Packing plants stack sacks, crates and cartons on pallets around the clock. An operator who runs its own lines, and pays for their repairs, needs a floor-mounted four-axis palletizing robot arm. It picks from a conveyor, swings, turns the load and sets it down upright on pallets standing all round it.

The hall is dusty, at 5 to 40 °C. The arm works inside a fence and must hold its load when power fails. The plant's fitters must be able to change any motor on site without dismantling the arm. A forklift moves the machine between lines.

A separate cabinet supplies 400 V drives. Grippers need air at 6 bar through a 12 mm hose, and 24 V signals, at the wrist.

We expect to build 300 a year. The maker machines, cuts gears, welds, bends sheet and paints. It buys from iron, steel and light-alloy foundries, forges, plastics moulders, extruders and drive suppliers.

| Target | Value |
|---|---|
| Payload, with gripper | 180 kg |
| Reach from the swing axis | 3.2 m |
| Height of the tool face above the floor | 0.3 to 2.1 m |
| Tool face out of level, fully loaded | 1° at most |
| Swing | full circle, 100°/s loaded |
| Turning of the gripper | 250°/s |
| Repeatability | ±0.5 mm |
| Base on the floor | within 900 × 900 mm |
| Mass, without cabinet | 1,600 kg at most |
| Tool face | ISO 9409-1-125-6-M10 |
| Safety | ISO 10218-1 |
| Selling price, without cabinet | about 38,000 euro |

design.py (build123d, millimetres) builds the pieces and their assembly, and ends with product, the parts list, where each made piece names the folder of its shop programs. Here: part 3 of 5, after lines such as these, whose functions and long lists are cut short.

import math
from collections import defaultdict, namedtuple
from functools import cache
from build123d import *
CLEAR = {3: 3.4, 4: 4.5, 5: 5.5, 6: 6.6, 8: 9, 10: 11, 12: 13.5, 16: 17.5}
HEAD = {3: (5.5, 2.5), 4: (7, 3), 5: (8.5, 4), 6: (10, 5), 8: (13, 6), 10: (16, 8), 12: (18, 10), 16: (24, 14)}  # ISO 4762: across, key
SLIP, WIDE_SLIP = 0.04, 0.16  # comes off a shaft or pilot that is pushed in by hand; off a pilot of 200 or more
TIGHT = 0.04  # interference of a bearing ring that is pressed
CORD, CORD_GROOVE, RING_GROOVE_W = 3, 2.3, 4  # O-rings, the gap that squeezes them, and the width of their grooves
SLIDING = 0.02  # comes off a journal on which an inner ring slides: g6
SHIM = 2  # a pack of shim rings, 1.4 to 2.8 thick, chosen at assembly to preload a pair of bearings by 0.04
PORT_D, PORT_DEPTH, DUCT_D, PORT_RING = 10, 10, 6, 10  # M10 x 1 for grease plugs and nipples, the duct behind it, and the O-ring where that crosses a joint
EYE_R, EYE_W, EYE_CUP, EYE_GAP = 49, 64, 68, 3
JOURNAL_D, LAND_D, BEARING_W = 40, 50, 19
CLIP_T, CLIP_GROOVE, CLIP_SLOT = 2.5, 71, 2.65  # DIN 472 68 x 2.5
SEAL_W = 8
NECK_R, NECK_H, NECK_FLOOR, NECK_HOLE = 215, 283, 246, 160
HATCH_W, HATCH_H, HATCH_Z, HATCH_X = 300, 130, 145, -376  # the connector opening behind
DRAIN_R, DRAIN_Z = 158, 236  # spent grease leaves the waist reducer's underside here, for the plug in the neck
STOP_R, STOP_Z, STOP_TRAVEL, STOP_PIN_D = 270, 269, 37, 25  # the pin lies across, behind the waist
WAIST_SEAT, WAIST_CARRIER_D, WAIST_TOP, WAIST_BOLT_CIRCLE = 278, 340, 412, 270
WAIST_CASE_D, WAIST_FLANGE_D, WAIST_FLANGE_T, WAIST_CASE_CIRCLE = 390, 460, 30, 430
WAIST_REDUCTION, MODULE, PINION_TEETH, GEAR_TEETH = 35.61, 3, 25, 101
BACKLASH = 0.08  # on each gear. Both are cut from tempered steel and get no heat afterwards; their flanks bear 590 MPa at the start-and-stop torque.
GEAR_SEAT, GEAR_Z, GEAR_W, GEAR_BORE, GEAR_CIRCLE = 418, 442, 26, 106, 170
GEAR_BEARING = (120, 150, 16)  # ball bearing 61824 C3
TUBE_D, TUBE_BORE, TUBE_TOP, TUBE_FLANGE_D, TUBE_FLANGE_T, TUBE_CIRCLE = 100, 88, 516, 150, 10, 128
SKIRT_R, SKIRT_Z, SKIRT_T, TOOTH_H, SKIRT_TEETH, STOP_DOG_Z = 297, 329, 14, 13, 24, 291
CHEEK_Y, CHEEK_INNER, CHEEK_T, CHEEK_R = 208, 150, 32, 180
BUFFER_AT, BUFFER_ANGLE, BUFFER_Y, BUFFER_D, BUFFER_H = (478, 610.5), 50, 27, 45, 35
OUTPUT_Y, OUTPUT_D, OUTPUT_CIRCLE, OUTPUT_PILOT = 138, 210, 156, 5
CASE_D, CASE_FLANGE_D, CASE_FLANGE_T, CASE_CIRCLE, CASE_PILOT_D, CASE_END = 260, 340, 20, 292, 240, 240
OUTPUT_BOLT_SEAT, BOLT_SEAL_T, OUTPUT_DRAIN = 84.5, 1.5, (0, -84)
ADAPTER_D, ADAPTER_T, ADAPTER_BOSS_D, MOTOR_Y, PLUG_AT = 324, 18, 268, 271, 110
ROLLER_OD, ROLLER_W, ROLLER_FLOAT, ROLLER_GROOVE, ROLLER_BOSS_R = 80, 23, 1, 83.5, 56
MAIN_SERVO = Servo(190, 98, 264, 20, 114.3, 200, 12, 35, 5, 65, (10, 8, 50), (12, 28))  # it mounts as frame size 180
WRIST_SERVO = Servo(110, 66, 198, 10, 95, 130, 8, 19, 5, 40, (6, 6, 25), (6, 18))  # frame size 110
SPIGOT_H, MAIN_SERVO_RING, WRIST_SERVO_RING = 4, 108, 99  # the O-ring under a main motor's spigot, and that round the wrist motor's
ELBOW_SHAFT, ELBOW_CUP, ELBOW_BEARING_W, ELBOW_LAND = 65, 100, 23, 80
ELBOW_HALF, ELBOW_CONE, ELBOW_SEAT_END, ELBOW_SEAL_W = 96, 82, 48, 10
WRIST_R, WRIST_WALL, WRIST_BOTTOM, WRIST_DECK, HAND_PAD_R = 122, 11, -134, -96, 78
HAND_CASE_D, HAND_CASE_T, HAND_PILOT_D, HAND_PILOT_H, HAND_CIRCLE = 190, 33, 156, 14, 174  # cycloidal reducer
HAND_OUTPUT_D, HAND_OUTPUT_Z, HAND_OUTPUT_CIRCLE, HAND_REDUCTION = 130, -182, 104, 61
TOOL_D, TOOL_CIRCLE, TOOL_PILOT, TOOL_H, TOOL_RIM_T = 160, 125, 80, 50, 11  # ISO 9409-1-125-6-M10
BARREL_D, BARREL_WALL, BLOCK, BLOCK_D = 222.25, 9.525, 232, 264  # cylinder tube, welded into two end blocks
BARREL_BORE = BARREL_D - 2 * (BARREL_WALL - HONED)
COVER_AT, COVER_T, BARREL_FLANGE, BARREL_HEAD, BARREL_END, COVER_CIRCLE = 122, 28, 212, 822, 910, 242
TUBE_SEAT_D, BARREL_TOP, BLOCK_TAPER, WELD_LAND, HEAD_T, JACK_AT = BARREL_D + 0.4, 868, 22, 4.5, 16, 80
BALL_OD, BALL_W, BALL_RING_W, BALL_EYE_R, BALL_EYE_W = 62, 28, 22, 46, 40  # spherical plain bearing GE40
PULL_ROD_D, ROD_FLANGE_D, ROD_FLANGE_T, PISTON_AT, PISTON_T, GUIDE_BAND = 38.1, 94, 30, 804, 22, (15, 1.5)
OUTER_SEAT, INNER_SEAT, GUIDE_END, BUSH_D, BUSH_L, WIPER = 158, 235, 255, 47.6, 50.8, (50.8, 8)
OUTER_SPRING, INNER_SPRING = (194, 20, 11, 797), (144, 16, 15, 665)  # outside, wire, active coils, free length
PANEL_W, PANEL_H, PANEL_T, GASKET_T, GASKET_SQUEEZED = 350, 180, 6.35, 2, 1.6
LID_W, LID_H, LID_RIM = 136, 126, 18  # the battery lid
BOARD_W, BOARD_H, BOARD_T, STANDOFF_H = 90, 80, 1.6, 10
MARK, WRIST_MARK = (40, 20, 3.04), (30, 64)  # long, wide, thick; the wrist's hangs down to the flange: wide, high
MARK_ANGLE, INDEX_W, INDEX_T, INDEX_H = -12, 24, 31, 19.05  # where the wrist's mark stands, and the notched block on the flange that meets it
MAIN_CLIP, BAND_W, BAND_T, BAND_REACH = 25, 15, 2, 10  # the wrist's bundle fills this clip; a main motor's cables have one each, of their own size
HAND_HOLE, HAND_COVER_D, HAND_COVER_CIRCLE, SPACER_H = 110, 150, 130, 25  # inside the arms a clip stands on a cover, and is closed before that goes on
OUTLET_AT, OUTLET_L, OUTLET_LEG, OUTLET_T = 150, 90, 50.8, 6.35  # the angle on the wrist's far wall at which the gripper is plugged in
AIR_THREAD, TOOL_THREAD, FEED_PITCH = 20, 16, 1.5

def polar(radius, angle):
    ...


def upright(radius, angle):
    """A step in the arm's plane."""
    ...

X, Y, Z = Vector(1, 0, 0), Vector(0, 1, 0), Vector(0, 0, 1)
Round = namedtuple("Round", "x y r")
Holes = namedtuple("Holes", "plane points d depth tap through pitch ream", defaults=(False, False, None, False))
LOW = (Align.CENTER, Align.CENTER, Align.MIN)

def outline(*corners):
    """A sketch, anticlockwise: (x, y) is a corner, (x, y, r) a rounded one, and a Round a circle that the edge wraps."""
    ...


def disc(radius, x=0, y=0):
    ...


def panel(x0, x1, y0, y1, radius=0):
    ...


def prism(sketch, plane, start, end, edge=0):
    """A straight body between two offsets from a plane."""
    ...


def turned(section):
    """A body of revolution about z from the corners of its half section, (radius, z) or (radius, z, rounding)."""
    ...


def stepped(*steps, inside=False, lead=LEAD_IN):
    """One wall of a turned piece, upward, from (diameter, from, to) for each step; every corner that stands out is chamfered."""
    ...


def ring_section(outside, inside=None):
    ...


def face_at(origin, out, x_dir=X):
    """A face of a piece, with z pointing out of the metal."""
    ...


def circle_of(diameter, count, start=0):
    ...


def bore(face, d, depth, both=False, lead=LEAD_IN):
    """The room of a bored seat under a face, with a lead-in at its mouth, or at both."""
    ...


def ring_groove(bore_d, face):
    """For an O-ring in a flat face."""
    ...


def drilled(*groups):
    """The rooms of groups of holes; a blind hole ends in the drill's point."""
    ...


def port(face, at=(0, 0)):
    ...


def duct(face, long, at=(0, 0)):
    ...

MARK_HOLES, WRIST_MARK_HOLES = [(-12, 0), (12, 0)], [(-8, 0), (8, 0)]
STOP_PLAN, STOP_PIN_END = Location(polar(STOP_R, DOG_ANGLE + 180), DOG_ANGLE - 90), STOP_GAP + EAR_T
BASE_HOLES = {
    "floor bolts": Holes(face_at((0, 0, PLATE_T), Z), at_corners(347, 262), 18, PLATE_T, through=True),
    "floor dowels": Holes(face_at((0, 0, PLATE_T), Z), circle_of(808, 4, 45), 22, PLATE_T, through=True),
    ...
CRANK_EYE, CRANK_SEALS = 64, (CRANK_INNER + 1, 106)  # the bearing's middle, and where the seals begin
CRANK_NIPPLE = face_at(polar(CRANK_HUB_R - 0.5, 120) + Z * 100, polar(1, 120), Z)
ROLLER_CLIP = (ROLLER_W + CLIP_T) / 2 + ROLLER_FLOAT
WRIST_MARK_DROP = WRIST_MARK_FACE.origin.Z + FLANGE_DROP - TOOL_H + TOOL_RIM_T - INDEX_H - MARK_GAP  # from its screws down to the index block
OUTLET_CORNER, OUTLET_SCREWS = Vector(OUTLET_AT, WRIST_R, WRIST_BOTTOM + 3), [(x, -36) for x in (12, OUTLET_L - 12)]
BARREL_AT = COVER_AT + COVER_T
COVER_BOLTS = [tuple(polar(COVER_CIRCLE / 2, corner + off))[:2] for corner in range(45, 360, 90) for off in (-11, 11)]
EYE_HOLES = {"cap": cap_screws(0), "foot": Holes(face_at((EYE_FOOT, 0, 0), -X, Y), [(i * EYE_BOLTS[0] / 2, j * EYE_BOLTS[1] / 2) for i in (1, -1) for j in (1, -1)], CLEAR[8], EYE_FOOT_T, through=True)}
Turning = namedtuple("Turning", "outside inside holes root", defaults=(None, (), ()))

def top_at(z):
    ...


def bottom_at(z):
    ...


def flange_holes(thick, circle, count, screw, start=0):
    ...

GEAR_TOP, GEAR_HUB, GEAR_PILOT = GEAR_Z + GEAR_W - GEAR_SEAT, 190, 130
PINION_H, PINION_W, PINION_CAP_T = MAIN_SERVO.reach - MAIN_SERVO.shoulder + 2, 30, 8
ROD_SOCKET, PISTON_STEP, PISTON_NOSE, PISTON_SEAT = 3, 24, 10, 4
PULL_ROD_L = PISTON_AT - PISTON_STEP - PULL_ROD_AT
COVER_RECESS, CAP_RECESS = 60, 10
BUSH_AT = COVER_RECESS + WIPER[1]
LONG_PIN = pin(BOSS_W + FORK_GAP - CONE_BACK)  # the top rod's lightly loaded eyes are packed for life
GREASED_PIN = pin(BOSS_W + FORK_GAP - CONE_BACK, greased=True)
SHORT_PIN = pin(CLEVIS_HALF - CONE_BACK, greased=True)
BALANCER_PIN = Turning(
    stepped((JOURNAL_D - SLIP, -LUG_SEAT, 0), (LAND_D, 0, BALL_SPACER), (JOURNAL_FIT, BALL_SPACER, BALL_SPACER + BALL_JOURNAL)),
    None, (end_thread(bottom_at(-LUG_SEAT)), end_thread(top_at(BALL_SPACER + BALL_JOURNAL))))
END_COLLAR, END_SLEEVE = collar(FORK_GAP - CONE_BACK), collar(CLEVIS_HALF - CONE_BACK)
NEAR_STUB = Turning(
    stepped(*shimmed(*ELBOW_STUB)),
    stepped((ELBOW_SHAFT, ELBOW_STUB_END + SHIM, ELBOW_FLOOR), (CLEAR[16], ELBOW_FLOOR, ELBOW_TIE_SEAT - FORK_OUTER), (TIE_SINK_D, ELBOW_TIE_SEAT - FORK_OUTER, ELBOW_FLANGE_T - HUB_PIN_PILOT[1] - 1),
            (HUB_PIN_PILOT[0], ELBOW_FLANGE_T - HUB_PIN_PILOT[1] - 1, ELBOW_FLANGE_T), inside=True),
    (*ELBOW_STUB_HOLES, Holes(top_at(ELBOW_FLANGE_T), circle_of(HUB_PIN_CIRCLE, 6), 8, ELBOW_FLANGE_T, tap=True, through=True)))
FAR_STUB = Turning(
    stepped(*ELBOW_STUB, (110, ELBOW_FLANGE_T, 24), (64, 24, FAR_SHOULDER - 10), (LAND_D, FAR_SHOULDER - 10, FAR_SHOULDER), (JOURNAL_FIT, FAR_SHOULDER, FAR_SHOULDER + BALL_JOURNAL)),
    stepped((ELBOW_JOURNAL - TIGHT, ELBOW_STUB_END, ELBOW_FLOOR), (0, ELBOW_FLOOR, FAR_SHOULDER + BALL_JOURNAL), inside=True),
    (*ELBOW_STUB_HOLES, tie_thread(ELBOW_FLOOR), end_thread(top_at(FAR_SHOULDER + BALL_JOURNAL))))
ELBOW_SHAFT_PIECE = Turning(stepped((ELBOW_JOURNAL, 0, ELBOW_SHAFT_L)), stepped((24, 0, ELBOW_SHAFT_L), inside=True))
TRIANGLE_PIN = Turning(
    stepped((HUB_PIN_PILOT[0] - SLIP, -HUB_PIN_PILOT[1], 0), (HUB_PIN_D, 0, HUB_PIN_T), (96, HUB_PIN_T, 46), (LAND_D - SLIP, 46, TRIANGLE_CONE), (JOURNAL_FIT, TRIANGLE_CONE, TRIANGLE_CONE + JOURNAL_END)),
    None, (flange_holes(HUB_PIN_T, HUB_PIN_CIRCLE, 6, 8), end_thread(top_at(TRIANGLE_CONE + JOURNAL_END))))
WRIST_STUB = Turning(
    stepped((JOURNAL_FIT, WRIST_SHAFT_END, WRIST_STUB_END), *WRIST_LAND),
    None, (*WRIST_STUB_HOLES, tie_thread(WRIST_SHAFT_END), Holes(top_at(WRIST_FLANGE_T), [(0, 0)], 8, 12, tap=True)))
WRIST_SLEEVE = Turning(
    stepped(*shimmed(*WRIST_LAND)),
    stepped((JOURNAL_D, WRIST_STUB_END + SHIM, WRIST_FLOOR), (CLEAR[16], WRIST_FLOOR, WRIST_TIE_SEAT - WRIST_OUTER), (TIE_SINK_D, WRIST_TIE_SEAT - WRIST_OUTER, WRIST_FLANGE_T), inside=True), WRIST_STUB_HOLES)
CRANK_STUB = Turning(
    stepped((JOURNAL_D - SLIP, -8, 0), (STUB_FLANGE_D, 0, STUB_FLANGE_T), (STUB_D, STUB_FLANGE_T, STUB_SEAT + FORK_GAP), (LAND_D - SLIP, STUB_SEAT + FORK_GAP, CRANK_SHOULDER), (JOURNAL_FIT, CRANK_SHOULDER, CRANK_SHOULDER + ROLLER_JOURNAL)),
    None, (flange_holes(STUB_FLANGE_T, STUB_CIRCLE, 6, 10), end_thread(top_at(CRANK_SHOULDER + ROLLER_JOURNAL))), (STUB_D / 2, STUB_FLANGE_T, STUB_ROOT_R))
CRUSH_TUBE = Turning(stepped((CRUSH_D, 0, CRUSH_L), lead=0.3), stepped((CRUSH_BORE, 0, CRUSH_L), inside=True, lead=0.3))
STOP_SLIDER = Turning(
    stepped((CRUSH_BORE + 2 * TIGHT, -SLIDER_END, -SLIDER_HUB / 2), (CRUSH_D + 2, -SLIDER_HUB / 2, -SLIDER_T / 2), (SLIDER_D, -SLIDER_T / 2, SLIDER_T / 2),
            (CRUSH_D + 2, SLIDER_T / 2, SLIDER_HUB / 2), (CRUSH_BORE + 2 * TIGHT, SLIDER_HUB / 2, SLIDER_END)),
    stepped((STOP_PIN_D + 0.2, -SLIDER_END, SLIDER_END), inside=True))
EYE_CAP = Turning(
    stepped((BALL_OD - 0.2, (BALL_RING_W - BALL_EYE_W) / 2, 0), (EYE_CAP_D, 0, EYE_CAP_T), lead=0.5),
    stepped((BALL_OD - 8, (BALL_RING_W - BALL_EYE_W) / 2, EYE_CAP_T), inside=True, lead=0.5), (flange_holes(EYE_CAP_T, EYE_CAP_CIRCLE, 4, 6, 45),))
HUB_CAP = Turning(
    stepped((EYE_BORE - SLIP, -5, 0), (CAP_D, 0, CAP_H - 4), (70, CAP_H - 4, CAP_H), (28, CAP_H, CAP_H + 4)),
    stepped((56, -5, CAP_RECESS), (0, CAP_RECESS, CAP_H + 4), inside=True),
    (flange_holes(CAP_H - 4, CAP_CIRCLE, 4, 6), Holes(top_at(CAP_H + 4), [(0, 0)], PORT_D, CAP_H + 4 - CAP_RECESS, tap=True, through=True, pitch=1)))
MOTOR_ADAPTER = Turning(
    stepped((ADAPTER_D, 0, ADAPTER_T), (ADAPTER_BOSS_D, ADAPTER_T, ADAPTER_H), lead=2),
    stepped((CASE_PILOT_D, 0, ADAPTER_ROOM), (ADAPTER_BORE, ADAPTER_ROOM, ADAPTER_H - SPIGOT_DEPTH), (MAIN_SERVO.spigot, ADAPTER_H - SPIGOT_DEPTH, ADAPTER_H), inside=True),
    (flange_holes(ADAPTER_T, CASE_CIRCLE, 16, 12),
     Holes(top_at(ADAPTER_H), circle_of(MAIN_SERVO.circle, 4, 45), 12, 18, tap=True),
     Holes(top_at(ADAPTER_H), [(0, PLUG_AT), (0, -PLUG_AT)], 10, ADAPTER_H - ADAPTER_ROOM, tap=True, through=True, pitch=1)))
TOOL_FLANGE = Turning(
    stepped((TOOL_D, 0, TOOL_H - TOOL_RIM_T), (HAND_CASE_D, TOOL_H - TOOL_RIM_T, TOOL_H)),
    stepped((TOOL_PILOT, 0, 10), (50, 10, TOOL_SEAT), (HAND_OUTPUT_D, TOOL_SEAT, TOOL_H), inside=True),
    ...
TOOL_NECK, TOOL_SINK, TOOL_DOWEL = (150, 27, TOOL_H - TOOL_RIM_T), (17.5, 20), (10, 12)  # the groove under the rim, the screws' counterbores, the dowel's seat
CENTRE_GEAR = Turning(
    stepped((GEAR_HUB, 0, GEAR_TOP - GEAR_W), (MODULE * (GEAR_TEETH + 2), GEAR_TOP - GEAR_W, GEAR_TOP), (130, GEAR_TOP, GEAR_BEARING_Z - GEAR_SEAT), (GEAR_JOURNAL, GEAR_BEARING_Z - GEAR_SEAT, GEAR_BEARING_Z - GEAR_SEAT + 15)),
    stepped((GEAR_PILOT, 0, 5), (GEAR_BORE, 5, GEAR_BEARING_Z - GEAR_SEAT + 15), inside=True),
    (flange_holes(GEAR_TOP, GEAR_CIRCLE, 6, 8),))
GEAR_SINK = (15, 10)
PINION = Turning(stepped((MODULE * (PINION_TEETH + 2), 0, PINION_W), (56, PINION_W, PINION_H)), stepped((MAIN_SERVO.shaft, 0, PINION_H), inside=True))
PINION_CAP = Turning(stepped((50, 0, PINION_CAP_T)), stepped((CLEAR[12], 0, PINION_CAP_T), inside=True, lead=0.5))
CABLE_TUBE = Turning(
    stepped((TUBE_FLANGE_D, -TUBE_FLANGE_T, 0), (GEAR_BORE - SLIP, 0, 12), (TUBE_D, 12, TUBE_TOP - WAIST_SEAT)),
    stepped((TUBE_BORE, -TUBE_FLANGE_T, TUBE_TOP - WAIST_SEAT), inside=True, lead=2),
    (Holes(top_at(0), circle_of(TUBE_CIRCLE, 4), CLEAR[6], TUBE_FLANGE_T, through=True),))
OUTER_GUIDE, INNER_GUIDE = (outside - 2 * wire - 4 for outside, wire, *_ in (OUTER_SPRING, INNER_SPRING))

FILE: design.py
COVER_LEVELS = [at - COVER_AT for at in (OUTER_SEAT, INNER_SEAT, GUIDE_END)]
BALANCER_COVER = Turning(
    stepped((BLOCK_D, 0, COVER_T), *zip((BARREL_BORE - WIDE_SLIP, OUTER_GUIDE, INNER_GUIDE), (COVER_T, *COVER_LEVELS), COVER_LEVELS)),
    stepped((100, 0, COVER_RECESS), (WIPER[0], COVER_RECESS, BUSH_AT), (BUSH_D, BUSH_AT, BUSH_AT + BUSH_L), (41, BUSH_AT + BUSH_L, GUIDE_END - COVER_AT), inside=True),
    (Holes(bottom_at(0), COVER_BOLTS, CLEAR[10], COVER_T, through=True), Holes(bottom_at(0), [(84, 0)], 8, OUTER_SEAT - COVER_AT, through=True)))  # the last one vents the barrel
COVER_SINK = (17.5, 11)
FLANGE_L = BARREL_FLANGE - BARREL_AT
BARREL_FLANGE_PIECE = Turning(
    [*stepped((BLOCK_D, 0, FLANGE_L))[:2], (BLOCK_D / 2, FLANGE_L - BLOCK_TAPER), (TUBE_SEAT_D / 2 + WELD_LAND, FLANGE_L)],
    stepped((TUBE_SEAT_D, 0, FLANGE_L), inside=True), (Holes(bottom_at(0), COVER_BOLTS, 10, 22, tap=True),))
PISTON = Turning(
    stepped((INNER_GUIDE, -PISTON_STEP - PISTON_NOSE, -PISTON_STEP), (OUTER_GUIDE, -PISTON_STEP, 0), (BARREL_BORE - 1.2, 0, PISTON_T)),
    stepped((PULL_ROD_D + 0.1, -PISTON_STEP - PISTON_NOSE, -PISTON_STEP), (CLEAR[16], -PISTON_STEP, PISTON_SEAT), (120, PISTON_SEAT, PISTON_T), inside=True),
    (Holes(top_at(PISTON_SEAT), circle_of(76, 2), 8, PISTON_SEAT + PISTON_STEP + PISTON_NOSE, through=True),))  # they let the air through
BAND_GROOVE = (BARREL_BORE - 2 * GUIDE_BAND[1] - 0.2, (PISTON_T - GUIDE_BAND[0]) / 2 - 0.1, (PISTON_T + GUIDE_BAND[0]) / 2 + 0.1)  # diameter, from, to
ROD_FLANGE_PIECE = Turning(
    stepped((ROD_FLANGE_D, 0, ROD_FLANGE_T)),
    stepped((28, 0, 17), (CLEAR[16], 17, ROD_FLANGE_T - ROD_SOCKET), (PULL_ROD_D + 0.1, ROD_FLANGE_T - ROD_SOCKET, ROD_FLANGE_T), inside=True, lead=0.5),
    (Holes(bottom_at(0), [(y, x) for x, y in EYE_HOLES["foot"].points], 8, 16, tap=True),))
PULL_ROD_HOLES = (Holes(bottom_at(0), [(0, 0)], 16, 30, tap=True), Holes(top_at(PULL_ROD_L), [(0, 0)], 16, 30, tap=True))


def lathe_piece(piece, *cuts):
    with BuildPart() as part:
        add(turned([piece.root if corner == piece.root[:2] else corner for corner in ring_section(piece.outside, piece.inside)]))
        if piece.holes or cuts:
            add([*drilled(*piece.holes), *cuts], mode=Mode.SUBTRACT)
    return part.part


def counterbores(holes, d, depth):
    return [prism(disc(d / 2, *at), holes.plane, -depth, 1) for at in holes.points]


def tooth_gaps(teeth, start, end):
    """What a hob leaves between involute teeth of 20 degrees; a tooth stands on +x."""
    pitch_r, pressure = MODULE * teeth / 2, math.radians(20)
    base, root, tip = pitch_r * math.cos(pressure), pitch_r - 1.25 * MODULE, pitch_r + MODULE + 0.5
    involute = lambda angle: math.tan(angle) - angle
    half_gap = lambda r: math.degrees((math.pi * MODULE / 2 + BACKLASH) / (2 * pitch_r) - involute(pressure) + involute(math.acos(base / r)))
    low = max(base + 0.05, root + 0.2 * MODULE)
    radii = [low + (tip - low) * (k / 5) ** 1.5 for k in range(6)]
    flanks = [[polar(r, side * half_gap(r)) for r in radii] for side in (-1, 1)]
    with BuildSketch() as gap:
        with BuildLine():
            for flank in flanks:
                Spline(*flank)
            Line(flanks[0][-1], flanks[1][-1])
            Polyline(flanks[0][0], polar(root, -half_gap(low) * 0.85), polar(root, half_gap(low) * 0.85), flanks[1][0])
        make_face()
    room = prism(gap.sketch, Plane.XY, start - 0.5, end + 0.5)
    return [room.rotate(Axis.Z, 360 * (k + 0.5) / teeth) for k in range(teeth)]


def keyway_floor(servo):
    return servo.shaft / 2 + 0.4 * servo.key[1] + 0.2


def keyway(servo, start, end):
    return prism(panel(0, keyway_floor(servo), -servo.key[0] / 2, servo.key[0] / 2), Plane.XY, start, end)


def make_long_pin():
    return lathe_piece(LONG_PIN)


def make_greased_pin():
    return lathe_piece(GREASED_PIN)


def make_short_pin():
    return lathe_piece(SHORT_PIN)


def make_balancer_pin():
    return lathe_piece(BALANCER_PIN)


def make_end_collar():
    return lathe_piece(END_COLLAR)


def make_end_sleeve():
    return lathe_piece(END_SLEEVE)


def make_near_elbow_stub():
    return lathe_piece(NEAR_STUB)


def make_far_elbow_stub():
    return lathe_piece(FAR_STUB)


def make_wrist_stub():
    return lathe_piece(WRIST_STUB)


def make_wrist_sleeve():
    return lathe_piece(WRIST_SLEEVE)


def make_elbow_shaft():
    return lathe_piece(ELBOW_SHAFT_PIECE)


def make_triangle_pin():
    return lathe_piece(TRIANGLE_PIN)


def make_stop_slider():
    return lathe_piece(STOP_SLIDER)


def make_stop_pin():
    with BuildPart() as rod:
        Cylinder((STOP_PIN_D - SLIP) / 2, 2 * STOP_PIN_END)
    return rod.part


def make_crush_tube():
    return lathe_piece(CRUSH_TUBE)


def make_eye_cap():
    return lathe_piece(EYE_CAP)


def make_crank_stub():
    return lathe_piece(CRANK_STUB)


def make_hub_cap():
    return lathe_piece(HUB_CAP)


def make_motor_adapter():
    return lathe_piece(MOTOR_ADAPTER)


def make_tool_flange():
    d, start, end = TOOL_NECK
    neck = turned([(d / 2, start), (TOOL_D / 2 + 1, start), (TOOL_D / 2 + 1, end), (d / 2, end)])
    return lathe_piece(TOOL_FLANGE, neck, *counterbores(TOOL_FLANGE.holes[1], *TOOL_DOWEL), *counterbores(TOOL_FLANGE.holes[2], *TOOL_SINK))


def make_centre_gear():
    return lathe_piece(CENTRE_GEAR, *counterbores(CENTRE_GEAR.holes[0], *GEAR_SINK), *tooth_gaps(GEAR_TEETH, GEAR_TOP - GEAR_W, GEAR_TOP))


def make_waist_pinion():
    return lathe_piece(PINION, keyway(MAIN_SERVO, -1, PINION_H + 1), *tooth_gaps(PINION_TEETH, 0, PINION_W))


def make_pinion_cap():
    return lathe_piece(PINION_CAP)


def make_cable_tube():
    return lathe_piece(CABLE_TUBE)


def block_flats(long):
    return [prism(panel(BLOCK / 2, BLOCK_D, -BLOCK / 2, BLOCK / 2), Plane.XY, -1, long + 1).rotate(Axis.Z, turn) for turn in range(0, 360, 90)]


def make_balancer_cover():
    return lathe_piece(BALANCER_COVER, *block_flats(COVER_T), *counterbores(BALANCER_COVER.holes[0], *COVER_SINK))


def make_barrel_flange():
    return lathe_piece(BARREL_FLANGE_PIECE, *block_flats(FLANGE_L))


def make_barrel():
    return sleeve(BARREL_D, BARREL_BORE, 0, BARREL_TOP - BARREL_AT)


def make_piston():
    return lathe_piece(PISTON, sleeve(BARREL_BORE, *BAND_GROOVE))


def make_rod_flange():
    return lathe_piece(ROD_FLANGE_PIECE)


def make_piston_rod():
    with BuildPart() as rod:
        Cylinder(PULL_ROD_D / 2, PULL_ROD_L, align=LOW)
        add(drilled(*PULL_ROD_HOLES), mode=Mode.SUBTRACT)
    return rod.part


def sleeve(outside, inside, start, end):
    with BuildPart() as part:
        with BuildSketch(Plane.XY.offset(start)):
            Circle(outside / 2)
            Circle(inside / 2, mode=Mode.SUBTRACT)
        extrude(amount=end - start)
    return part.part


OUTER_FITTED, INNER_FITTED = PISTON_AT - OUTER_SEAT, PISTON_AT - PISTON_STEP - INNER_SEAT


def make_outer_spring():
    return sleeve(OUTER_SPRING[0], OUTER_SPRING[0] - 2 * OUTER_SPRING[1], 0, OUTER_FITTED)


def make_inner_spring():
    return sleeve(INNER_SPRING[0], INNER_SPRING[0] - 2 * INNER_SPRING[1], 0, INNER_FITTED)


# ======================================================================== flat pieces

SOCKET_AT, SOCKET_CUTOUT, SOCKET_SCREWS = (-122, -60), (35, 82), (32, 103)  # rectangular connectors, size 16B
FEEDS = {"Air fitting": (AIR_THREAD, (-15, -28), (26, 31)), "Tool socket": (TOOL_THREAD, (-15, 28), (62, 31))}  # for the gripper: thread, place in the connector plate, and in the outlet bracket
FEED_TAIL = 24
SOCKET_DEPTH, BOARD_AT, BOARD_PLUG = 25, 75, (-34, 0)
CELL_X, CELL_PEG, CELL_PEG_D = 12, (6, 23.25), 2.64  # the holder of an AA cell, and its pegs
BOARD_HOLES = [(i * (BOARD_W / 2 - 5), j * (BOARD_H / 2 - 5)) for i in (1, -1) for j in (1, -1)]
SOCKET_HOLES = [(i * SOCKET_SCREWS[0] / 2, j * SOCKET_SCREWS[1] / 2) for i in (1, -1) for j in (1, -1)]
PANEL_SCREWS = BASE_HOLES["panel screws"].points
LID_SCREWS = [(i * (LID_W - LID_RIM) / 2, j * (LID_H - LID_RIM) / 2) for i in (1, -1) for j in (1, -1)]
LID_THREADS = Holes(top_at(PANEL_T), BOARD_HOLES, 3, PANEL_T, tap=True, through=True)
PANEL_THREADS = (
    Holes(top_at(PANEL_T), [(at + x, y) for at in SOCKET_AT for x, y in SOCKET_HOLES], 4, PANEL_T, tap=True, through=True),
    Holes(top_at(PANEL_T), [(BOARD_AT + x, y) for x, y in LID_SCREWS], 6, PANEL_T, tap=True, through=True),
    *[Holes(top_at(PANEL_T), [at], d, PANEL_T, tap=True, through=True, pitch=FEED_PITCH) for d, at, _ in FEEDS.values()])
OUTLET_HOLES = (
    Holes(face_at((0, OUTLET_T, 0), Y), OUTLET_SCREWS, CLEAR[6], OUTLET_T, through=True),
    *[Holes(face_at((*at, 0), -Z), [(0, 0)], d, OUTLET_T, tap=True, through=True, pitch=FEED_PITCH) for d, _, at in FEEDS.values()])
PANEL_CORNER, MARK_TICK = 8, 0.3


def lid_blank(wide, high, screws):
    with BuildSketch() as blank:
        RectangleRounded(wide, high, PANEL_CORNER)
        with Locations(*screws):
            Circle(CLEAR[6] / 2, mode=Mode.SUBTRACT)
    return blank.sketch


def battery_window():
    return panel(LID_RIM - LID_W / 2, LID_W / 2 - LID_RIM, LID_RIM - LID_H / 2, LID_H / 2 - LID_RIM, 4)


def connector_plate_blank():
    with BuildSketch() as blank:
        add(lid_blank(PANEL_W, PANEL_H, PANEL_SCREWS))
        with Locations((BOARD_AT, 0)):
            add(battery_window(), mode=Mode.SUBTRACT)
        with Locations(*[(at, 0) for at in SOCKET_AT]):
            RectangleRounded(*SOCKET_CUTOUT, 2, mode=Mode.SUBTRACT)
    return blank.sketch


def make_connector_plate():
    with BuildPart() as plate:
        extrude(connector_plate_blank(), PANEL_T)
        add(drilled(*PANEL_THREADS), mode=Mode.SUBTRACT)
    return plate.part


def make_plate_gasket():
    with BuildPart() as gasket:
        with BuildSketch():
            add(lid_blank(PANEL_W, PANEL_H, PANEL_SCREWS))
            RectangleRounded(HATCH_W, HATCH_H, 12, mode=Mode.SUBTRACT)
        extrude(amount=GASKET_T)
    return gasket.part


def make_battery_lid():
    with BuildPart() as lid:
        extrude(lid_blank(LID_W, LID_H, LID_SCREWS), PANEL_T)
        add(drilled(LID_THREADS), mode=Mode.SUBTRACT)
    return lid.part


def make_lid_gasket():
    with BuildPart() as gasket:
        with BuildSketch():
            add(lid_blank(LID_W, LID_H, LID_SCREWS))
            add(battery_window(), mode=Mode.SUBTRACT)
        extrude(amount=GASKET_T)
    return gasket.part


def make_outlet_bracket():
    with BuildPart() as bracket:
        add(prism(outline((0, 0), (OUTLET_LEG, 0), (OUTLET_LEG, OUTLET_T), (OUTLET_T, OUTLET_T), (OUTLET_T, OUTLET_LEG), (0, OUTLET_LEG)), Plane.YZ, 0, OUTLET_L))
        add(drilled(*OUTLET_HOLES), mode=Mode.SUBTRACT)
    return bracket.part


SPACER_THREAD = Holes(top_at(PANEL_T), [(0, 0)], 6, PANEL_T, tap=True, through=True)


def hand_cover_blank():
    with BuildSketch() as blank:
        Circle(HAND_COVER_D / 2)
        with PolarLocations(HAND_COVER_CIRCLE / 2, 4, 45):
            Circle(CLEAR[6] / 2, mode=Mode.SUBTRACT)
    return blank.sketch


def make_hand_cover():
    with BuildPart() as cover:
        extrude(hand_cover_blank(), PANEL_T)
        add(drilled(SPACER_THREAD), mode=Mode.SUBTRACT)
    return cover.part


MARK_LINE, WRIST_MARK_LINE = (1 - MARK[1] / 2, MARK[1] / 2 - 1), (1 - WRIST_MARK_DROP, 19 - WRIST_MARK_DROP)


def mark_plate(shape, screws, line):
    with BuildPart() as mark:
        with BuildSketch():
            add(shape)
            with Locations(*screws):
                Circle(CLEAR[4] / 2, mode=Mode.SUBTRACT)
        extrude(amount=MARK[2])
        add(prism(panel(-0.1, 0.1, *line), Plane.XY, MARK[2] - MARK_TICK, MARK[2] + 1), mode=Mode.SUBTRACT)
    return mark.part


def make_zero_mark():
    return mark_plate(panel(-MARK[0] / 2, MARK[0] / 2, -MARK[1] / 2, MARK[1] / 2, 2), MARK_HOLES, MARK_LINE)


def make_wrist_mark():
    wide, high = WRIST_MARK
    return mark_plate(panel(-wide / 2, wide / 2, -WRIST_MARK_DROP, high - WRIST_MARK_DROP, 2), WRIST_MARK_HOLES, WRIST_MARK_LINE)


INDEX_HOLE = Holes(face_at((HAND_CASE_D / 2 + INDEX_T, 0, TOOL_RIM_T / 2), X, Z), [(0, 0)], CLEAR[4], INDEX_T, through=True)


def index_outline():
    """Its hollow back sits on the flange's rim, and the notch in its face is the line."""
    with BuildSketch() as shape:
        add(panel(HAND_CASE_D / 2 - 5, HAND_CASE_D / 2 + INDEX_T, -INDEX_W / 2, INDEX_W / 2, 2))
        Circle(HAND_CASE_D / 2 + SLIP, mode=Mode.SUBTRACT)
        with Locations((HAND_CASE_D / 2 + INDEX_T, 0)):
            Rectangle(1.5, 1.5, rotation=45, mode=Mode.SUBTRACT)
    return shape.sketch


def make_index_block():
    with BuildPart() as block:
        extrude(index_outline(), INDEX_H)
        add(drilled(INDEX_HOLE), mode=Mode.SUBTRACT)
    return block.part


def make_battery_board():
    with BuildPart() as board:
        with BuildSketch():
            Rectangle(BOARD_W, BOARD_H)
            with Locations(*BOARD_HOLES):
                Circle(1.6, mode=Mode.SUBTRACT)
            with Locations(*[(CELL_X + way * CELL_PEG[0], way * CELL_PEG[1]) for way in (1, -1)]):
                Circle(CELL_PEG_D / 2, mode=Mode.SUBTRACT)
        extrude(amount=BOARD_T)
    return board.part


# ======================================================================== bought parts

def hexagon(across):
    with BuildSketch() as sketch:
        RegularPolygon(across / 2, 6, major_radius=False)
    return sketch.sketch


@cache
def make_screw(d, length):
    """ISO 4762"""
    head, key = HEAD[d][0] / 2, HEAD[d][1]
    with BuildPart() as screw:
        add(turned([(0, -length), (d / 2 - 0.4, -length), (d / 2, 0.4 - length), (d / 2, 0), (head, 0), (head, 0.9 * d), (head - 0.1 * d, d), (0, d)]))
        add(prism(hexagon(key), Plane.XY, 0.45 * d, d + 1), mode=Mode.SUBTRACT)
    return screw.part


Taper = namedtuple("Taper", "bore outside wide cup angle lean")
SMALL_TAPER = Taper(JOURNAL_D, EYE_CUP, BEARING_W, 14.5, 13.86, 12.36)
LARGE_TAPER = Taper(ELBOW_SHAFT, ELBOW_CUP, ELBOW_BEARING_W, 17.5, 17, 15.45)


def apex_of(size):
    """Where the cones meet, and how far from there the rollers' middles lie."""
    reach = (size.bore + size.outside) / 4 / math.sin(math.radians(size.lean))
    return 0.47 * size.wide - reach * math.cos(math.radians(size.lean)), reach


def make_bearing_cup(size):
    apex, slope = apex_of(size)[0], math.tan(math.radians(size.angle))
    return turned([(0.04 - apex * slope, 0), (size.outside / 2 - 1, 0), (size.outside / 2, 1), (size.outside / 2, size.cup), (0.04 + (size.cup - apex) * slope, size.cup)])


def make_bearing_cone(size):
    """With its rollers, as a ring."""
    (apex, reach), half = apex_of(size), size.angle - size.lean
    low, high = 0.13 * size.wide, 0.81 * size.wide
    small, large = ((z - apex) * math.tan(math.radians(size.lean - half)) + 0.3 for z in (low, high))
    rollers = [tuple(polar(reach + way * 0.3 * size.wide, 90 - size.angle) + Y * apex)[:2] for way in (-1, 1)]
    return turned([(size.bore / 2, 0), (small, 0), (small, low), *rollers, (large + 2, high + 1), (large + 2, size.wide), (size.bore / 2 + 1, size.wide), (size.bore / 2, size.wide - 1)])


def make_roller_ring(inner):
    """About z = 0. The inner ring carries both rows of rollers, as rings; the outer one has a spherical race."""
    race, half = 0.44 * ROLLER_OD, ROLLER_W / 2
    with BuildPart() as ring:
        if inner:
            Sphere(race)
            Box(ROLLER_OD, ROLLER_OD, ROLLER_W - 3, mode=Mode.INTERSECT)
            add(sleeve(ROLLER_OD, 0.7 * ROLLER_OD, -1, 1), mode=Mode.SUBTRACT)
            Cylinder(LAND_D / 2, ROLLER_W)
            add(bore(top_at(half), JOURNAL_D, ROLLER_W, both=True), mode=Mode.SUBTRACT)
        else:
            add(turned(ring_section(stepped((ROLLER_OD - SLIDING, -half, half)))))
            Sphere(race + 0.04, mode=Mode.SUBTRACT)
    return ring.part


def make_lip_seal(shaft, outside, wide):
    """Its air side lies on z = 0; the lip is drawn 0.2 into the shaft."""
    r, h = shaft / 2, (outside - shaft) / 2
    ring = [(0.93, 0), (1, 0.1), (1, 0.9), (0.93, 1), (0.76, 1), (0.72, 0.28)]
    lip = [(0.3, 0.28), (0.36, 0.8), (0.23, 0.95), (-0.2 / wide, 0.72), (0.2, 0.28), (0.22, 0)]
    return turned([(r + a * h, b * wide) for a, b in ring] + [(r + a * wide, b * wide) for a, b in lip])


def make_circlip(groove_d):
    """About z = 0"""
    with BuildPart() as clip:
        with BuildSketch():
            Circle(groove_d / 2)
            Circle(groove_d / 2 * 0.85, mode=Mode.SUBTRACT)
            Rectangle(groove_d / 4, groove_d, align=(Align.CENTER, Align.MAX), mode=Mode.SUBTRACT)
            with Locations(*[polar(groove_d / 2 * 0.915, angle) for angle in (-112, -68)]):
                Circle(1.3, mode=Mode.SUBTRACT)
        extrude(amount=CLIP_T / 2, both=True)
    return clip.part


def make_o_ring(bore_d):
    with BuildPart() as ring:
        Torus((bore_d + CORD) / 2, CORD / 2)
    return ring.part


BALL_D = 53


def make_ball_outer_ring():
    with BuildPart() as ring:
        Cylinder(BALL_OD / 2, BALL_RING_W)
        Sphere(BALL_D / 2 + 0.04, mode=Mode.SUBTRACT)
    return ring.part


def make_ball_inner_ring():
    with BuildPart() as ring:
        Sphere(BALL_D / 2)
        Box(BALL_OD, BALL_OD, BALL_W, mode=Mode.INTERSECT)
        add(bore(top_at(BALL_W / 2), JOURNAL_D, BALL_W, both=True, lead=0.6), mode=Mode.SUBTRACT)
    return ring.part


def make_gear_bearing_ring(inner):
    small, large, wide = GEAR_BEARING
    middle = (small + large) / 2
    with BuildPart() as ring:
        add(sleeve(middle - 5, small, 0, wide) if inner else sleeve(large, middle + 5, 0, wide))
        with Locations((0, 0, wide / 2)):
            Torus(middle / 2, 4 if inner else 4.04, mode=Mode.ADD if inner else Mode.SUBTRACT)  # the balls, as a ring
    return ring.part


# ---- Servo motors: the flange on z = 0, the shaft toward +z, the sockets toward -x. Insides
SOCKET_H, POWER_THREAD, SIGNAL_THREAD, PLUG_H, PLUG_OUT = 16, 23, 17, 36, 34


def servo_inside(servo):
    """Diameters of room, rotor and journals, and the stations of bearings, stator, brake and encoder."""
    at = lambda *shares: [-round(share * servo.length) for share in shares]
    return dict(room=round(0.84 * servo.across), rotor=round(0.52 * servo.across), journal=servo.shaft + 10, race=round(1.8 * servo.shaft) + 14,
                front=at(0.1, 0.03), stator=at(0.6, 0.14), rear=at(0.69, 0.62), brake=at(0.85, 0.69), encoder=at(0.94, 0.85), end=at(0.97)[0])


def servo_sockets(servo):
    """Power and signal socket: each its face on the housing, and its thread."""
    return [(face_at((-servo.across / 2, side * servo.flat * 0.27, -0.86 * servo.length), -X, Z), d) for side, d in ((-1, POWER_THREAD), (1, SIGNAL_THREAD))]

def make_servo_housing(servo):
    half, inside = servo.across / 2, servo_inside(servo)
    scoop = servo.circle / 2 - HEAD[servo.bolt][0] / 2 - 2
    with BuildPart() as housing:
        with BuildSketch(Plane.XY.offset(-servo.length)):
            with BuildLine():
                for turn in range(0, 360, 90):
                    a, b, c = (Vector(*p).rotate(Axis.Z, turn) for p in ((half, -servo.flat / 2), (half, servo.flat / 2), (servo.flat / 2, half)))
                    Line(a, b)
                    ThreePointArc(b, polar(scoop, turn + 45), c)
            make_face()
        extrude(amount=servo.length - servo.flange)
        add(prism(panel(-half, half, -half, half, servo.across / 9), Plane.XY, -servo.flange, 0))
        Cylinder(servo.spigot / 2 - SLIP / 2, SPIGOT_H, align=LOW)
        for face, d in servo_sockets(servo):
            add(prism(disc(d / 2), face, -1, SOCKET_H))
        room, race, shaft = inside["room"] / 2, inside["race"] / 2, inside["journal"] / 2 + 0.5
        add(turned([(0, 5), (shaft, 5), (shaft, inside["front"][1]), (race, inside["front"][1]), (race, inside["front"][0]), (room, inside["front"][0]), (room, inside["rear"][1]), (race, inside["rear"][1]), (race, inside["rear"][0]), (room, inside["rear"][0]), (room, inside["end"]), (0, inside["end"])]), mode=Mode.SUBTRACT)
        add(drilled(Holes(top_at(0), circle_of(servo.circle, 4, 45), CLEAR[servo.bolt], servo.flange, through=True)), mode=Mode.SUBTRACT)
    return housing.part


def make_servo_stator(servo):
    inside = servo_inside(servo)
    with BuildPart() as stator:
        add(sleeve(inside["room"], inside["rotor"] + 2, *inside["stator"]))
        with BuildSketch(Plane.XY.offset(inside["stator"][0])):
            with PolarLocations(inside["rotor"] * 0.6, 12):
                Rectangle(inside["rotor"] * 0.22, inside["rotor"] * 0.05)
        extrude(amount=inside["stator"][1] - inside["stator"][0], mode=Mode.SUBTRACT)
    return stator.part


def make_servo_bearing(servo):
    inside = servo_inside(servo)
    return sleeve(inside["race"], inside["journal"] + 0.06, 0, min(b - a for a, b in (inside["front"], inside["rear"])))


def make_servo_brake(servo):
    inside = servo_inside(servo)
    return sleeve(inside["room"] - 10, servo.shaft + 0.6, *inside["brake"])


def make_servo_encoder(servo):
    return sleeve(60, 10.4, *servo_inside(servo)["encoder"])


def key_place(servo):
    wide, high, long = servo.key
    return Plane(origin=(servo.shaft / 2 - 0.6 * high, 0, servo.reach - 3 - long / 2), x_dir=Z, z_dir=X).location


def make_key(servo, less=0):
    """DIN 6885 A; its slot in the shaft is a little less wide."""
    wide, high, long = servo.key
    with BuildPart() as key:
        with BuildSketch():
            SlotOverall(long, wide - less)
        extrude(amount=high)
    return key.part


def make_servo_rotor(servo):
    inside = servo_inside(servo)
    stations = [(10, inside["encoder"][0] + 2), (servo.shaft, inside["brake"][0] + 1), (inside["journal"], inside["rear"][0] + 1), (inside["rotor"], inside["rear"][1] + 0.5), (inside["journal"], inside["front"][0] - 0.5), (servo.shaft, servo.shoulder), (0, servo.reach)]
    with BuildPart() as rotor:
        add(turned(ring_section(stepped(*[(d, start, end) for (d, start), (_, end) in zip(stations, stations[1:])], lead=0.5))))
        add(make_key(servo, TIGHT / 2).moved(key_place(servo)), mode=Mode.SUBTRACT)
        add(drilled(Holes(top_at(servo.reach), [(0, 0)], *servo.thread, tap=True)), mode=Mode.SUBTRACT)
    return rotor.part


def make_motor_plug(thread):
    """An angled plug: its coupling nut from z = 4 up, its cable toward +x."""
    with BuildPart() as plug:
        add(turned(ring_section(stepped((thread + 5, 4, 22), (thread + 1, 22, PLUG_H + thread / 2)))))
        add(prism(disc(thread / 2 - 1, 0, PLUG_H), Plane.YZ, 0, PLUG_OUT, edge=1))
        Cylinder(thread / 2, SOCKET_H, align=LOW, mode=Mode.SUBTRACT)
    return plug.part


# ---- Cycloidal reducers: a case with the ring of pins, a carrier on two main bearings, two discs on three crankshafts,
# and the input gear. They are of the sizes 320C and 380N and rated as those, with flanges to order for these castings. Lobes and teeth aren't drawn
# Grease goes in on the motor's side, and leaves by a port in the carrier's output face.
Cycloid = namedtuple("Cycloid", "carrier start bearing disc pins centre crank_circle crank_d pinion_d gears pillars pillar_d")
WAIST_INPUT_Z, DISC_GAP = 380, 1
WAIST_CYCLOID = Cycloid(WAIST_CARRIER_D, 306, 16, 22, 60, 130, 260, 36, 200, (WAIST_INPUT_Z, 395), circle_of(260, 6, 30), 56)
SHOULDER_CYCLOID = Cycloid(OUTPUT_D, 20, 14, 13, 52, 40, 96, 22, 56, (84, 98), circle_of(OUTPUT_CIRCLE, 12, 15), 26)
WRIST_CYCLOID = Cycloid(HAND_OUTPUT_D, -30, 8, 7, 40, 26, 70, 14, 34, (2, 10), circle_of(96, 6, 30), 20)
WAIST_RING, TUBE_RING, SHOULDER_RING, HAND_RING = 397, 110, 265, 150
CASE_FLANGE_Z, CASE_TOP = CHEEK_Y - OUTPUT_Y, CASE_END - OUTPUT_Y
HAND_OUTPUT = HAND_OUTPUT_Z - WRIST_BOTTOM
WAIST_CARRIER_THREADS = (Holes(bottom_at(WAIST_SEAT), circle_of(WAIST_BOLT_CIRCLE, 12), 16, 30, tap=True), Holes(bottom_at(WAIST_SEAT), circle_of(TUBE_CIRCLE, 4), 6, 14, tap=True))
WAIST_INPUT_THREADS = (Holes(top_at(GEAR_SEAT), circle_of(GEAR_CIRCLE, 6), 8, 18, tap=True),)
HAND_THREADS = (Holes(bottom_at(HAND_OUTPUT), circle_of(HAND_OUTPUT_CIRCLE, 6, 15), 10, 18, tap=True), port(bottom_at(HAND_OUTPUT)))


def disc_levels(size):
    return size.start + size.bearing, size.start + size.bearing + 2 * size.disc


def make_main_bearing(size):
    small, wide = size.carrier + 0.06, size.bearing
    with BuildPart() as bearing:
        add([sleeve(small + wide / 2, small, 0, wide), sleeve(size.carrier + 2 * wide, small + 1.5 * wide, 0, wide)])
        with Locations((0, 0, wide / 2)):
            Torus((small + wide) / 2, 0.35 * wide)  # the balls, as a ring
    return bearing.part


def make_cycloid_disc(size):
    with BuildPart() as plate:
        with BuildSketch():
            Circle(size.carrier / 2 + size.bearing / 4 - 0.1)
            Circle(size.centre / 2, mode=Mode.SUBTRACT)
            with Locations(*size.pillars):
                Circle(size.pillar_d / 2 + 2, mode=Mode.SUBTRACT)
            with PolarLocations(size.crank_circle / 2, 3):
                Circle(size.crank_d / 2, mode=Mode.SUBTRACT)
        extrude(amount=size.disc - DISC_GAP)
    return plate.part


def make_crankshaft(size):
    """With its spur gear."""
    return turned(ring_section(stepped((size.crank_d, disc_levels(size)[0], size.gears[0]), (size.crank_circle - size.pinion_d - 0.2, *size.gears), lead=0)))


def reducer_case(size, outside, holes, *cuts):
    (low, high), lip, seat = disc_levels(size), size.carrier + 0.1, size.carrier + 2 * size.bearing
    inside = stepped((lip, outside[0][1], size.start), (seat, size.start, low), (size.carrier + size.bearing, low, high), (seat, high, high + size.bearing), (lip, high + size.bearing, outside[-1][1]), inside=True, lead=0)
    with BuildPart() as case:
        add(lathe_piece(Turning(outside, inside, (holes,)), *cuts))
        with BuildSketch(Plane.XY.offset(low)):
            with PolarLocations((size.carrier + size.bearing) / 2, size.pins):
                Circle(size.bearing / 4)
        extrude(amount=high - low)
    return case.part


def reducer_carrier(size, bottom, top, inside, holes, *cuts):
    """Two flanges, joined through the discs by pillars."""
    low, high = disc_levels(size)
    with BuildPart() as carrier:
        add(turned(ring_section(stepped((size.carrier - (WIDE_SLIP if size.carrier > 200 else SLIP), bottom, top), lead=0.5), stepped(*inside, inside=True, lead=0))))
        with BuildSketch(Plane.XY.offset(low)):
            Circle(size.carrier)
            with Locations(*size.pillars):
                Circle(size.pillar_d / 2, mode=Mode.SUBTRACT)
        extrude(amount=high - low, mode=Mode.SUBTRACT)
        add([make_crankshaft(size).moved(Location(at)) for at in circle_of(size.crank_circle, 3)], mode=Mode.SUBTRACT)
        add([*drilled(*holes), *cuts], mode=Mode.SUBTRACT)
    return carrier.part


def drain_port(size, at, z):
    face = face_at((*at, z), -Z)
    return [*drilled(duct(face, disc_levels(size)[0] - z)), ring_groove(PORT_RING, face)]


def gear_end(size):
    return disc_levels(size)[1] + 1


def input_gear(size, servo, motor_face):
    """It takes the motor's keyed shaft, and a draw screw clamps its floor to the shaft's end."""
    bottom, top, floor = gear_end(size), motor_face - servo.shoulder - 1, motor_face - servo.reach
    inside = stepped((CLEAR[servo.thread[0]], bottom, floor), (servo.shaft, floor, top), inside=True, lead=0.5)
    return lathe_piece(Turning(stepped((size.pinion_d, bottom, top)), inside), keyway(servo, floor, top + 1))


def make_waist_reducer_case():
    low = SKIRT_Z - WAIST_FLANGE_T
    outside = stepped((WAIST_CASE_D - WIDE_SLIP, NECK_H + 7, low), (WAIST_FLANGE_D, low, SKIRT_Z), (WAIST_CASE_D - WIDE_SLIP, SKIRT_Z, WAIST_TOP - 2))
    bolts = Holes(top_at(SKIRT_Z), circle_of(WAIST_CASE_CIRCLE, 24, 7.5), CLEAR[12], WAIST_FLANGE_T, through=True)
    return reducer_case(WAIST_CYCLOID, outside, bolts, ring_groove(WAIST_RING, top_at(SKIRT_Z)))


def make_waist_reducer_carrier():
    low, high = WAIST_CYCLOID.gears
    inside = (GEAR_BORE, WAIST_SEAT, low - 0.05), (WAIST_CYCLOID.pinion_d + 0.1, low - 0.05, high + 0.05), (GEAR_HUB + 0.1, high + 0.05, WAIST_TOP)
    return reducer_carrier(WAIST_CYCLOID, WAIST_SEAT, WAIST_TOP, inside, WAIST_CARRIER_THREADS, ring_groove(TUBE_RING, bottom_at(WAIST_SEAT)), *drain_port(WAIST_CYCLOID, (DRAIN_R, 0), WAIST_SEAT))


def make_waist_reducer_input():
    low, high = WAIST_CYCLOID.gears
    outside = stepped((WAIST_CYCLOID.pinion_d, low, high), (GEAR_HUB, high, GEAR_SEAT), (GEAR_PILOT - SLIP, GEAR_SEAT, GEAR_SEAT + 4), lead=0.5)
    return lathe_piece(Turning(outside, stepped((GEAR_BORE, low, GEAR_SEAT + 4), inside=True), WAIST_INPUT_THREADS))


def make_shoulder_reducer_case():
    top = CASE_FLANGE_Z + CASE_FLANGE_T
    outside = stepped((CASE_D - WIDE_SLIP, 12, CASE_FLANGE_Z), (CASE_FLANGE_D, CASE_FLANGE_Z, top), (CASE_PILOT_D - SLIP, top, CASE_TOP))
    bolts = Holes(top_at(top), circle_of(CASE_CIRCLE, 16), CLEAR[12], CASE_FLANGE_T, through=True)
    return reducer_case(SHOULDER_CYCLOID, outside, bolts, ring_groove(SHOULDER_RING, top_at(top)), ring_groove(SHOULDER_RING, bottom_at(CASE_FLANGE_Z)))


def make_shoulder_reducer_carrier():
    bolts, low = flange_holes(CASE_TOP, OUTPUT_CIRCLE, 12, 16, 15), disc_levels(SHOULDER_CYCLOID)[0]
    inside = (0, 0, low), (SHOULDER_CYCLOID.pinion_d + 2, low, CASE_TOP)
    return reducer_carrier(SHOULDER_CYCLOID, 0, CASE_TOP, inside, (bolts,), *counterbores(bolts, 26, CASE_TOP - OUTPUT_BOLT_SEAT), *drain_port(SHOULDER_CYCLOID, OUTPUT_DRAIN, 0))


def make_shoulder_reducer_input():
    return input_gear(SHOULDER_CYCLOID, MAIN_SERVO, MOTOR_Y - OUTPUT_Y)


def make_wrist_reducer_case():
    outside = stepped((HAND_CASE_D, -HAND_CASE_T, 0), (HAND_PILOT_D - SLIP, 0, HAND_PILOT_H))
    return reducer_case(WRIST_CYCLOID, outside, Holes(top_at(0), circle_of(HAND_CIRCLE, 12, 15), CLEAR[8], HAND_CASE_T, through=True))


def make_wrist_reducer_carrier():
    low = disc_levels(WRIST_CYCLOID)[0]
    inside = (0, HAND_OUTPUT, low), (WRIST_CYCLOID.pinion_d + 2, low, HAND_PILOT_H - 2)
    return reducer_carrier(WRIST_CYCLOID, HAND_OUTPUT, HAND_PILOT_H - 2, inside, (*HAND_THREADS, duct(bottom_at(HAND_OUTPUT), low - HAND_OUTPUT)))


def make_wrist_reducer_input():
    return input_gear(WRIST_CYCLOID, WRIST_SERVO, WRIST_DECK - WRIST_BOTTOM)


# ---- Small parts
BUFFER_FLOOR, SOCKET_FLANGE_T, WASHER_T, LUG_T, LUG_REACH, SET_SCREW_L = 8, 5, 0.8, 1, 21, 12


def make_buffer():
    return turned(ring_section(stepped((BUFFER_D, 0, BUFFER_H), lead=2), stepped((CLEAR[8], 0, BUFFER_FLOOR), (14, BUFFER_FLOOR, BUFFER_H), inside=True, lead=0)))


def make_screw_plug():
    with BuildPart() as plug:
        add(turned(ring_section(stepped((10, -8, 0), (14, 0, 3), lead=0.4))))
        add(prism(hexagon(5), Plane.XY, -2, 4), mode=Mode.SUBTRACT)
    return plug.part


def make_grease_nipple():
    with BuildPart() as nipple:
        add(turned([(0, -5.5), (PORT_D / 2, -5.5), (PORT_D / 2, 3), (2.2, 3.5), (2.2, 6), (3.25, 7.5), (2, 10), (0, 10)]))
        add(prism(hexagon(11), Plane.XY, 0, 3))
    return nipple.part


def clip_eye(d):
    return Vector(0, d / 2 + BAND_REACH, d / 2 + BAND_T)


def make_cable_clip(d):
    """Its foot lies on z = 0, round the screw; the cables run along x."""
    eye = clip_eye(d)
    with BuildPart() as clip:
        add(prism(disc(d / 2 + BAND_T - 0.1, eye.Y, eye.Z), Plane.YZ, -BAND_W / 2, BAND_W / 2))
        add(prism(panel(-BAND_W / 2, BAND_W / 2, -8, eye.Y), Plane.XY, 0, BAND_T))
        add(prism(disc(d / 2 - 0.1, eye.Y, eye.Z), Plane.YZ, -BAND_W, BAND_W), mode=Mode.SUBTRACT)
        Cylinder(CLEAR[6] / 2, 3 * BAND_T, mode=Mode.SUBTRACT)
    return clip.part


def make_grommet():
    """It lines a mouth of the cable tube."""
    return turned(ring_section(stepped((TUBE_BORE, -12, 0), (TUBE_BORE + 8, 0, 3), lead=0.5), stepped((TUBE_BORE - 8, -12, 3), inside=True, lead=2)))


def make_feed(thread, bore_d, passage=0):
    """An air fitting or a socket that is screwed through a plate; its line leaves toward -z."""
    with BuildPart() as feed:
        add(turned(ring_section(stepped((thread - 3, -FEED_TAIL, -9), (thread, -9, 0), (thread - 2, 0, 20), lead=0.5))))
        add(prism(hexagon(thread + 4), Plane.XY, 0, 6))
        add(prism(disc(bore_d / 2), Plane.XY, 8, 21), mode=Mode.SUBTRACT)
        if passage:
            Cylinder(passage / 2, 3 * FEED_TAIL, mode=Mode.SUBTRACT)
    return feed.part


def make_guide_band():
    """A strip that is laid round the piston, with a gap between its ends."""
    with BuildPart() as band:
        add(sleeve(BAND_GROOVE[0] + 2 * GUIDE_BAND[1], BAND_GROOVE[0], (PISTON_T - GUIDE_BAND[0]) / 2, (PISTON_T + GUIDE_BAND[0]) / 2))
        add(prism(panel(0, BARREL_BORE, -2, 2), Plane.XY, 0, PISTON_T), mode=Mode.SUBTRACT)
    return band.part


def make_guide_bush():
    return turned(ring_section(stepped((BUSH_D + TIGHT, 0, BUSH_L), lead=0.7), stepped((PULL_ROD_D + 0.1, 0, BUSH_L), inside=True, lead=0.7)))


def make_earth_lug():
    """Its lead leaves toward +x."""
    with BuildPart() as lug:
        add(prism(outline(Round(0, 0, 7), (12, -2.5), (12, 2.5)), Plane.XY, 0, LUG_T))
        add(prism(disc(3, 0, 3.2), Plane.YZ, 10, LUG_REACH))
        Cylinder(4.2, 3 * LUG_T, mode=Mode.SUBTRACT)
    return lug.part


def make_toothed_washer():
    """Drawn flat."""
    with BuildPart() as washer:
        with BuildSketch():
            Circle(7.5)
            Circle(4.2, mode=Mode.SUBTRACT)
            with PolarLocations(7.5, 12):
                Rectangle(3, 1, mode=Mode.SUBTRACT)
        extrude(amount=WASHER_T)
    return washer.part


def make_set_screw():
    """ISO 4026"""
    with BuildPart() as screw:
        add(turned([(0, -SET_SCREW_L), (3.4, -SET_SCREW_L), (4, 0.6 - SET_SCREW_L), (4, 0), (0, 0)]))
        add(prism(hexagon(4), Plane.XY, -4, 1), mode=Mode.SUBTRACT)
    return screw.part


def make_standoff(d, across, high, deep):
    with BuildPart() as standoff:
        add(prism(hexagon(across), Plane.XY, 0, high))
        add(prism(disc(d / 2), Plane.XY, -6, 0))
        add(prism(disc(d / 2), Plane.XY, high - deep, high), mode=Mode.SUBTRACT)
    return standoff.part


def make_panel_socket():
    wide, long = SOCKET_CUTOUT
    with BuildPart() as socket:
        add(prism(panel(-22, 22, -57, 57, 4), Plane.XY, 0, SOCKET_FLANGE_T))
        add(prism(panel(-21, 21, -46, 46, 5), Plane.XY, SOCKET_FLANGE_T, 28))
        add(prism(panel(1 - wide / 2, wide / 2 - 1, 1 - long / 2, long / 2 - 1, 3), Plane.XY, -SOCKET_DEPTH, 0))
        add(prism(outline((-16, -40), (16, -40), (16, 34), (10, 40), (-16, 40)), Plane.XY, 12, 29), mode=Mode.SUBTRACT)  # one corner keys the plug
        add(drilled(Holes(top_at(SOCKET_FLANGE_T), SOCKET_HOLES, CLEAR[4], SOCKET_FLANGE_T, through=True)), mode=Mode.SUBTRACT)
    return socket.part


# ======================================================================== where each copy goes, and in which order

PLACES, BODIES, JOINS = defaultdict(list), defaultdict(list, base=[]), []
FLIP = Location((0, 0, 0), (180, 0, 0))


def side_view(at, angle=0, y=0):
    """Places a link: its x at that angle in the arm's plane, its z toward the near side."""
    return Plane(origin=at + Y * y, x_dir=upright(1, angle), z_dir=-Y).location


def raised(at, height, turn=0):
    return at * Location((0, 0, height), (0, 0, turn))


def out_of(at):
    return Plane(at).z_dir


def copy(piece, body, at=Location()):
    PLACES[piece].append(at)
    BODIES[body].append(name := f"{piece}-{len(PLACES[piece])}")
    return name


def step(names, way=None, travel=60):
    names = [names] if isinstance(names, str) else list(names)
    return {"put": names, "from": [round(v, 6) for v in way], "travel": travel} if way else {"put": names}


def group(name, steps, way, travel):
    return [{"group": name, "steps": steps}, step("@" + name, way, travel)]


def pressed(piece, body, at, into, way, travel=60, how="press"):
    JOINS.append([name := copy(piece, body, at), into, how])
    return step(name, way, travel)


def screws(d, length, body, face, points, above=0, travel=10):
    """Socket screws, driven straight into a face; their heads bear so far above it."""
    return step([copy(f"Screw M{d}x{length}", body, face * Location((*at, above))) for at in points], out_of(face), length + travel)


def screws_in(holes, length, body, link, above, travel=10):
    return screws(holes.d, length, body, link * holes.plane.location, holes.points, above, travel)


def taper_bearing(size, at, eye, body, pin_body):
    """The cup's back lies on at."""
    cup, cone = copy(f"{size} bearing cup", body, at), copy(f"{size} bearing cone", pin_body, at)
    JOINS.append([cup, eye, "press"])
    return step([cup, cone], out_of(at), 70)


def seal(piece, body, face, wide, eye, purges):
    """In the mouth of a bore. One that purges has its lip outward: it keeps dirt out, and lifts to let spent grease go."""
    return pressed(piece, body, raised(face, -1 - wide) if purges else raised(face, -1) * FLIP, eye, out_of(face))


def fill_eye(at, eye, body, pin_body, seals=(1, -1), purge=-1):
    """Circlip, two bearings back to back, and the seals. Grease comes in on one side, passes both bearings, and leaves on the side that purges."""
    return [
        pressed("Eye circlip", body, at, eye, out_of(at), 80, "snap"),
        *[taper_bearing("Pivot", raised(face, CLIP_T / 2), eye, body, pin_body) for face in (at * FLIP, at)],
        *[seal("Pivot seal", body, raised(at if side > 0 else at * FLIP, EYE_W / 2), SEAL_W, eye, side == purge) for side in seals],
    ]


def fill_crank(at, crank):
    """The roller bearing between its circlips, and the seals. Grease comes in behind the bearing and leaves toward the arm, which lies along +z."""
    way, (front, back) = out_of(at), (CRANK_EYE - level - SEAL_W for level in CRANK_SEALS)
    return [
        pressed("Crank circlip", "crank", raised(at, -ROLLER_CLIP), crank, way, 80, "snap"),
        step([copy(f"Crank bearing {ring} ring", body, at) for ring, body in (("outer", "crank"), ("inner", "lower arm"))], way),
        pressed("Crank circlip", "crank", raised(at, ROLLER_CLIP), crank, way, 80, "snap"),
        pressed("Crank seal", "crank", raised(at, front), crank, way),
        pressed("Crank seal", "crank", raised(at, back), crank, -way),
        nipple("crank", CRANK_AT * CRANK_NIPPLE.location),
    ]


def fill_hub(at, size, cone, wide, clip, half, hub, pin_body):
    """A bearing at each end of a hub of the forearm, back to back, each against a circlip. Grease comes in between them, and both seals purge."""
    steps = []
    for face in (at, at * FLIP):
        steps += [
            pressed("Elbow circlip" if size == "Elbow" else "Eye circlip", "forearm", raised(face, clip), hub, out_of(face), 70, "snap"),
            taper_bearing(size, raised(face, cone - wide), hub, "forearm", pin_body),
            seal(f"{size} seal", "forearm", raised(face, half), ELBOW_SEAL_W if size == "Elbow" else SEAL_W, hub, True),
        ]
    return steps


def flanged(piece, body, link, holes, length, thick, travel=150, shim=None):
    """A pin, stub or cap on the face of a link, and its screws. shim: one that comes with it, on the floor of its socket."""
    face = link * holes.plane.location
    name, way = copy(piece, body, face), out_of(face)
    steps = group(piece.lower(), [step(name), step(copy(shim[0], body, raised(face, shim[1] - SHIM)), -way)], way, travel) if shim else [step(name, way, travel)]
    return [*steps, screws_in(holes, length, body, link, thick)]


def nipple(body, face):
    return step(copy("Grease nipple", body, face), out_of(face), 20)
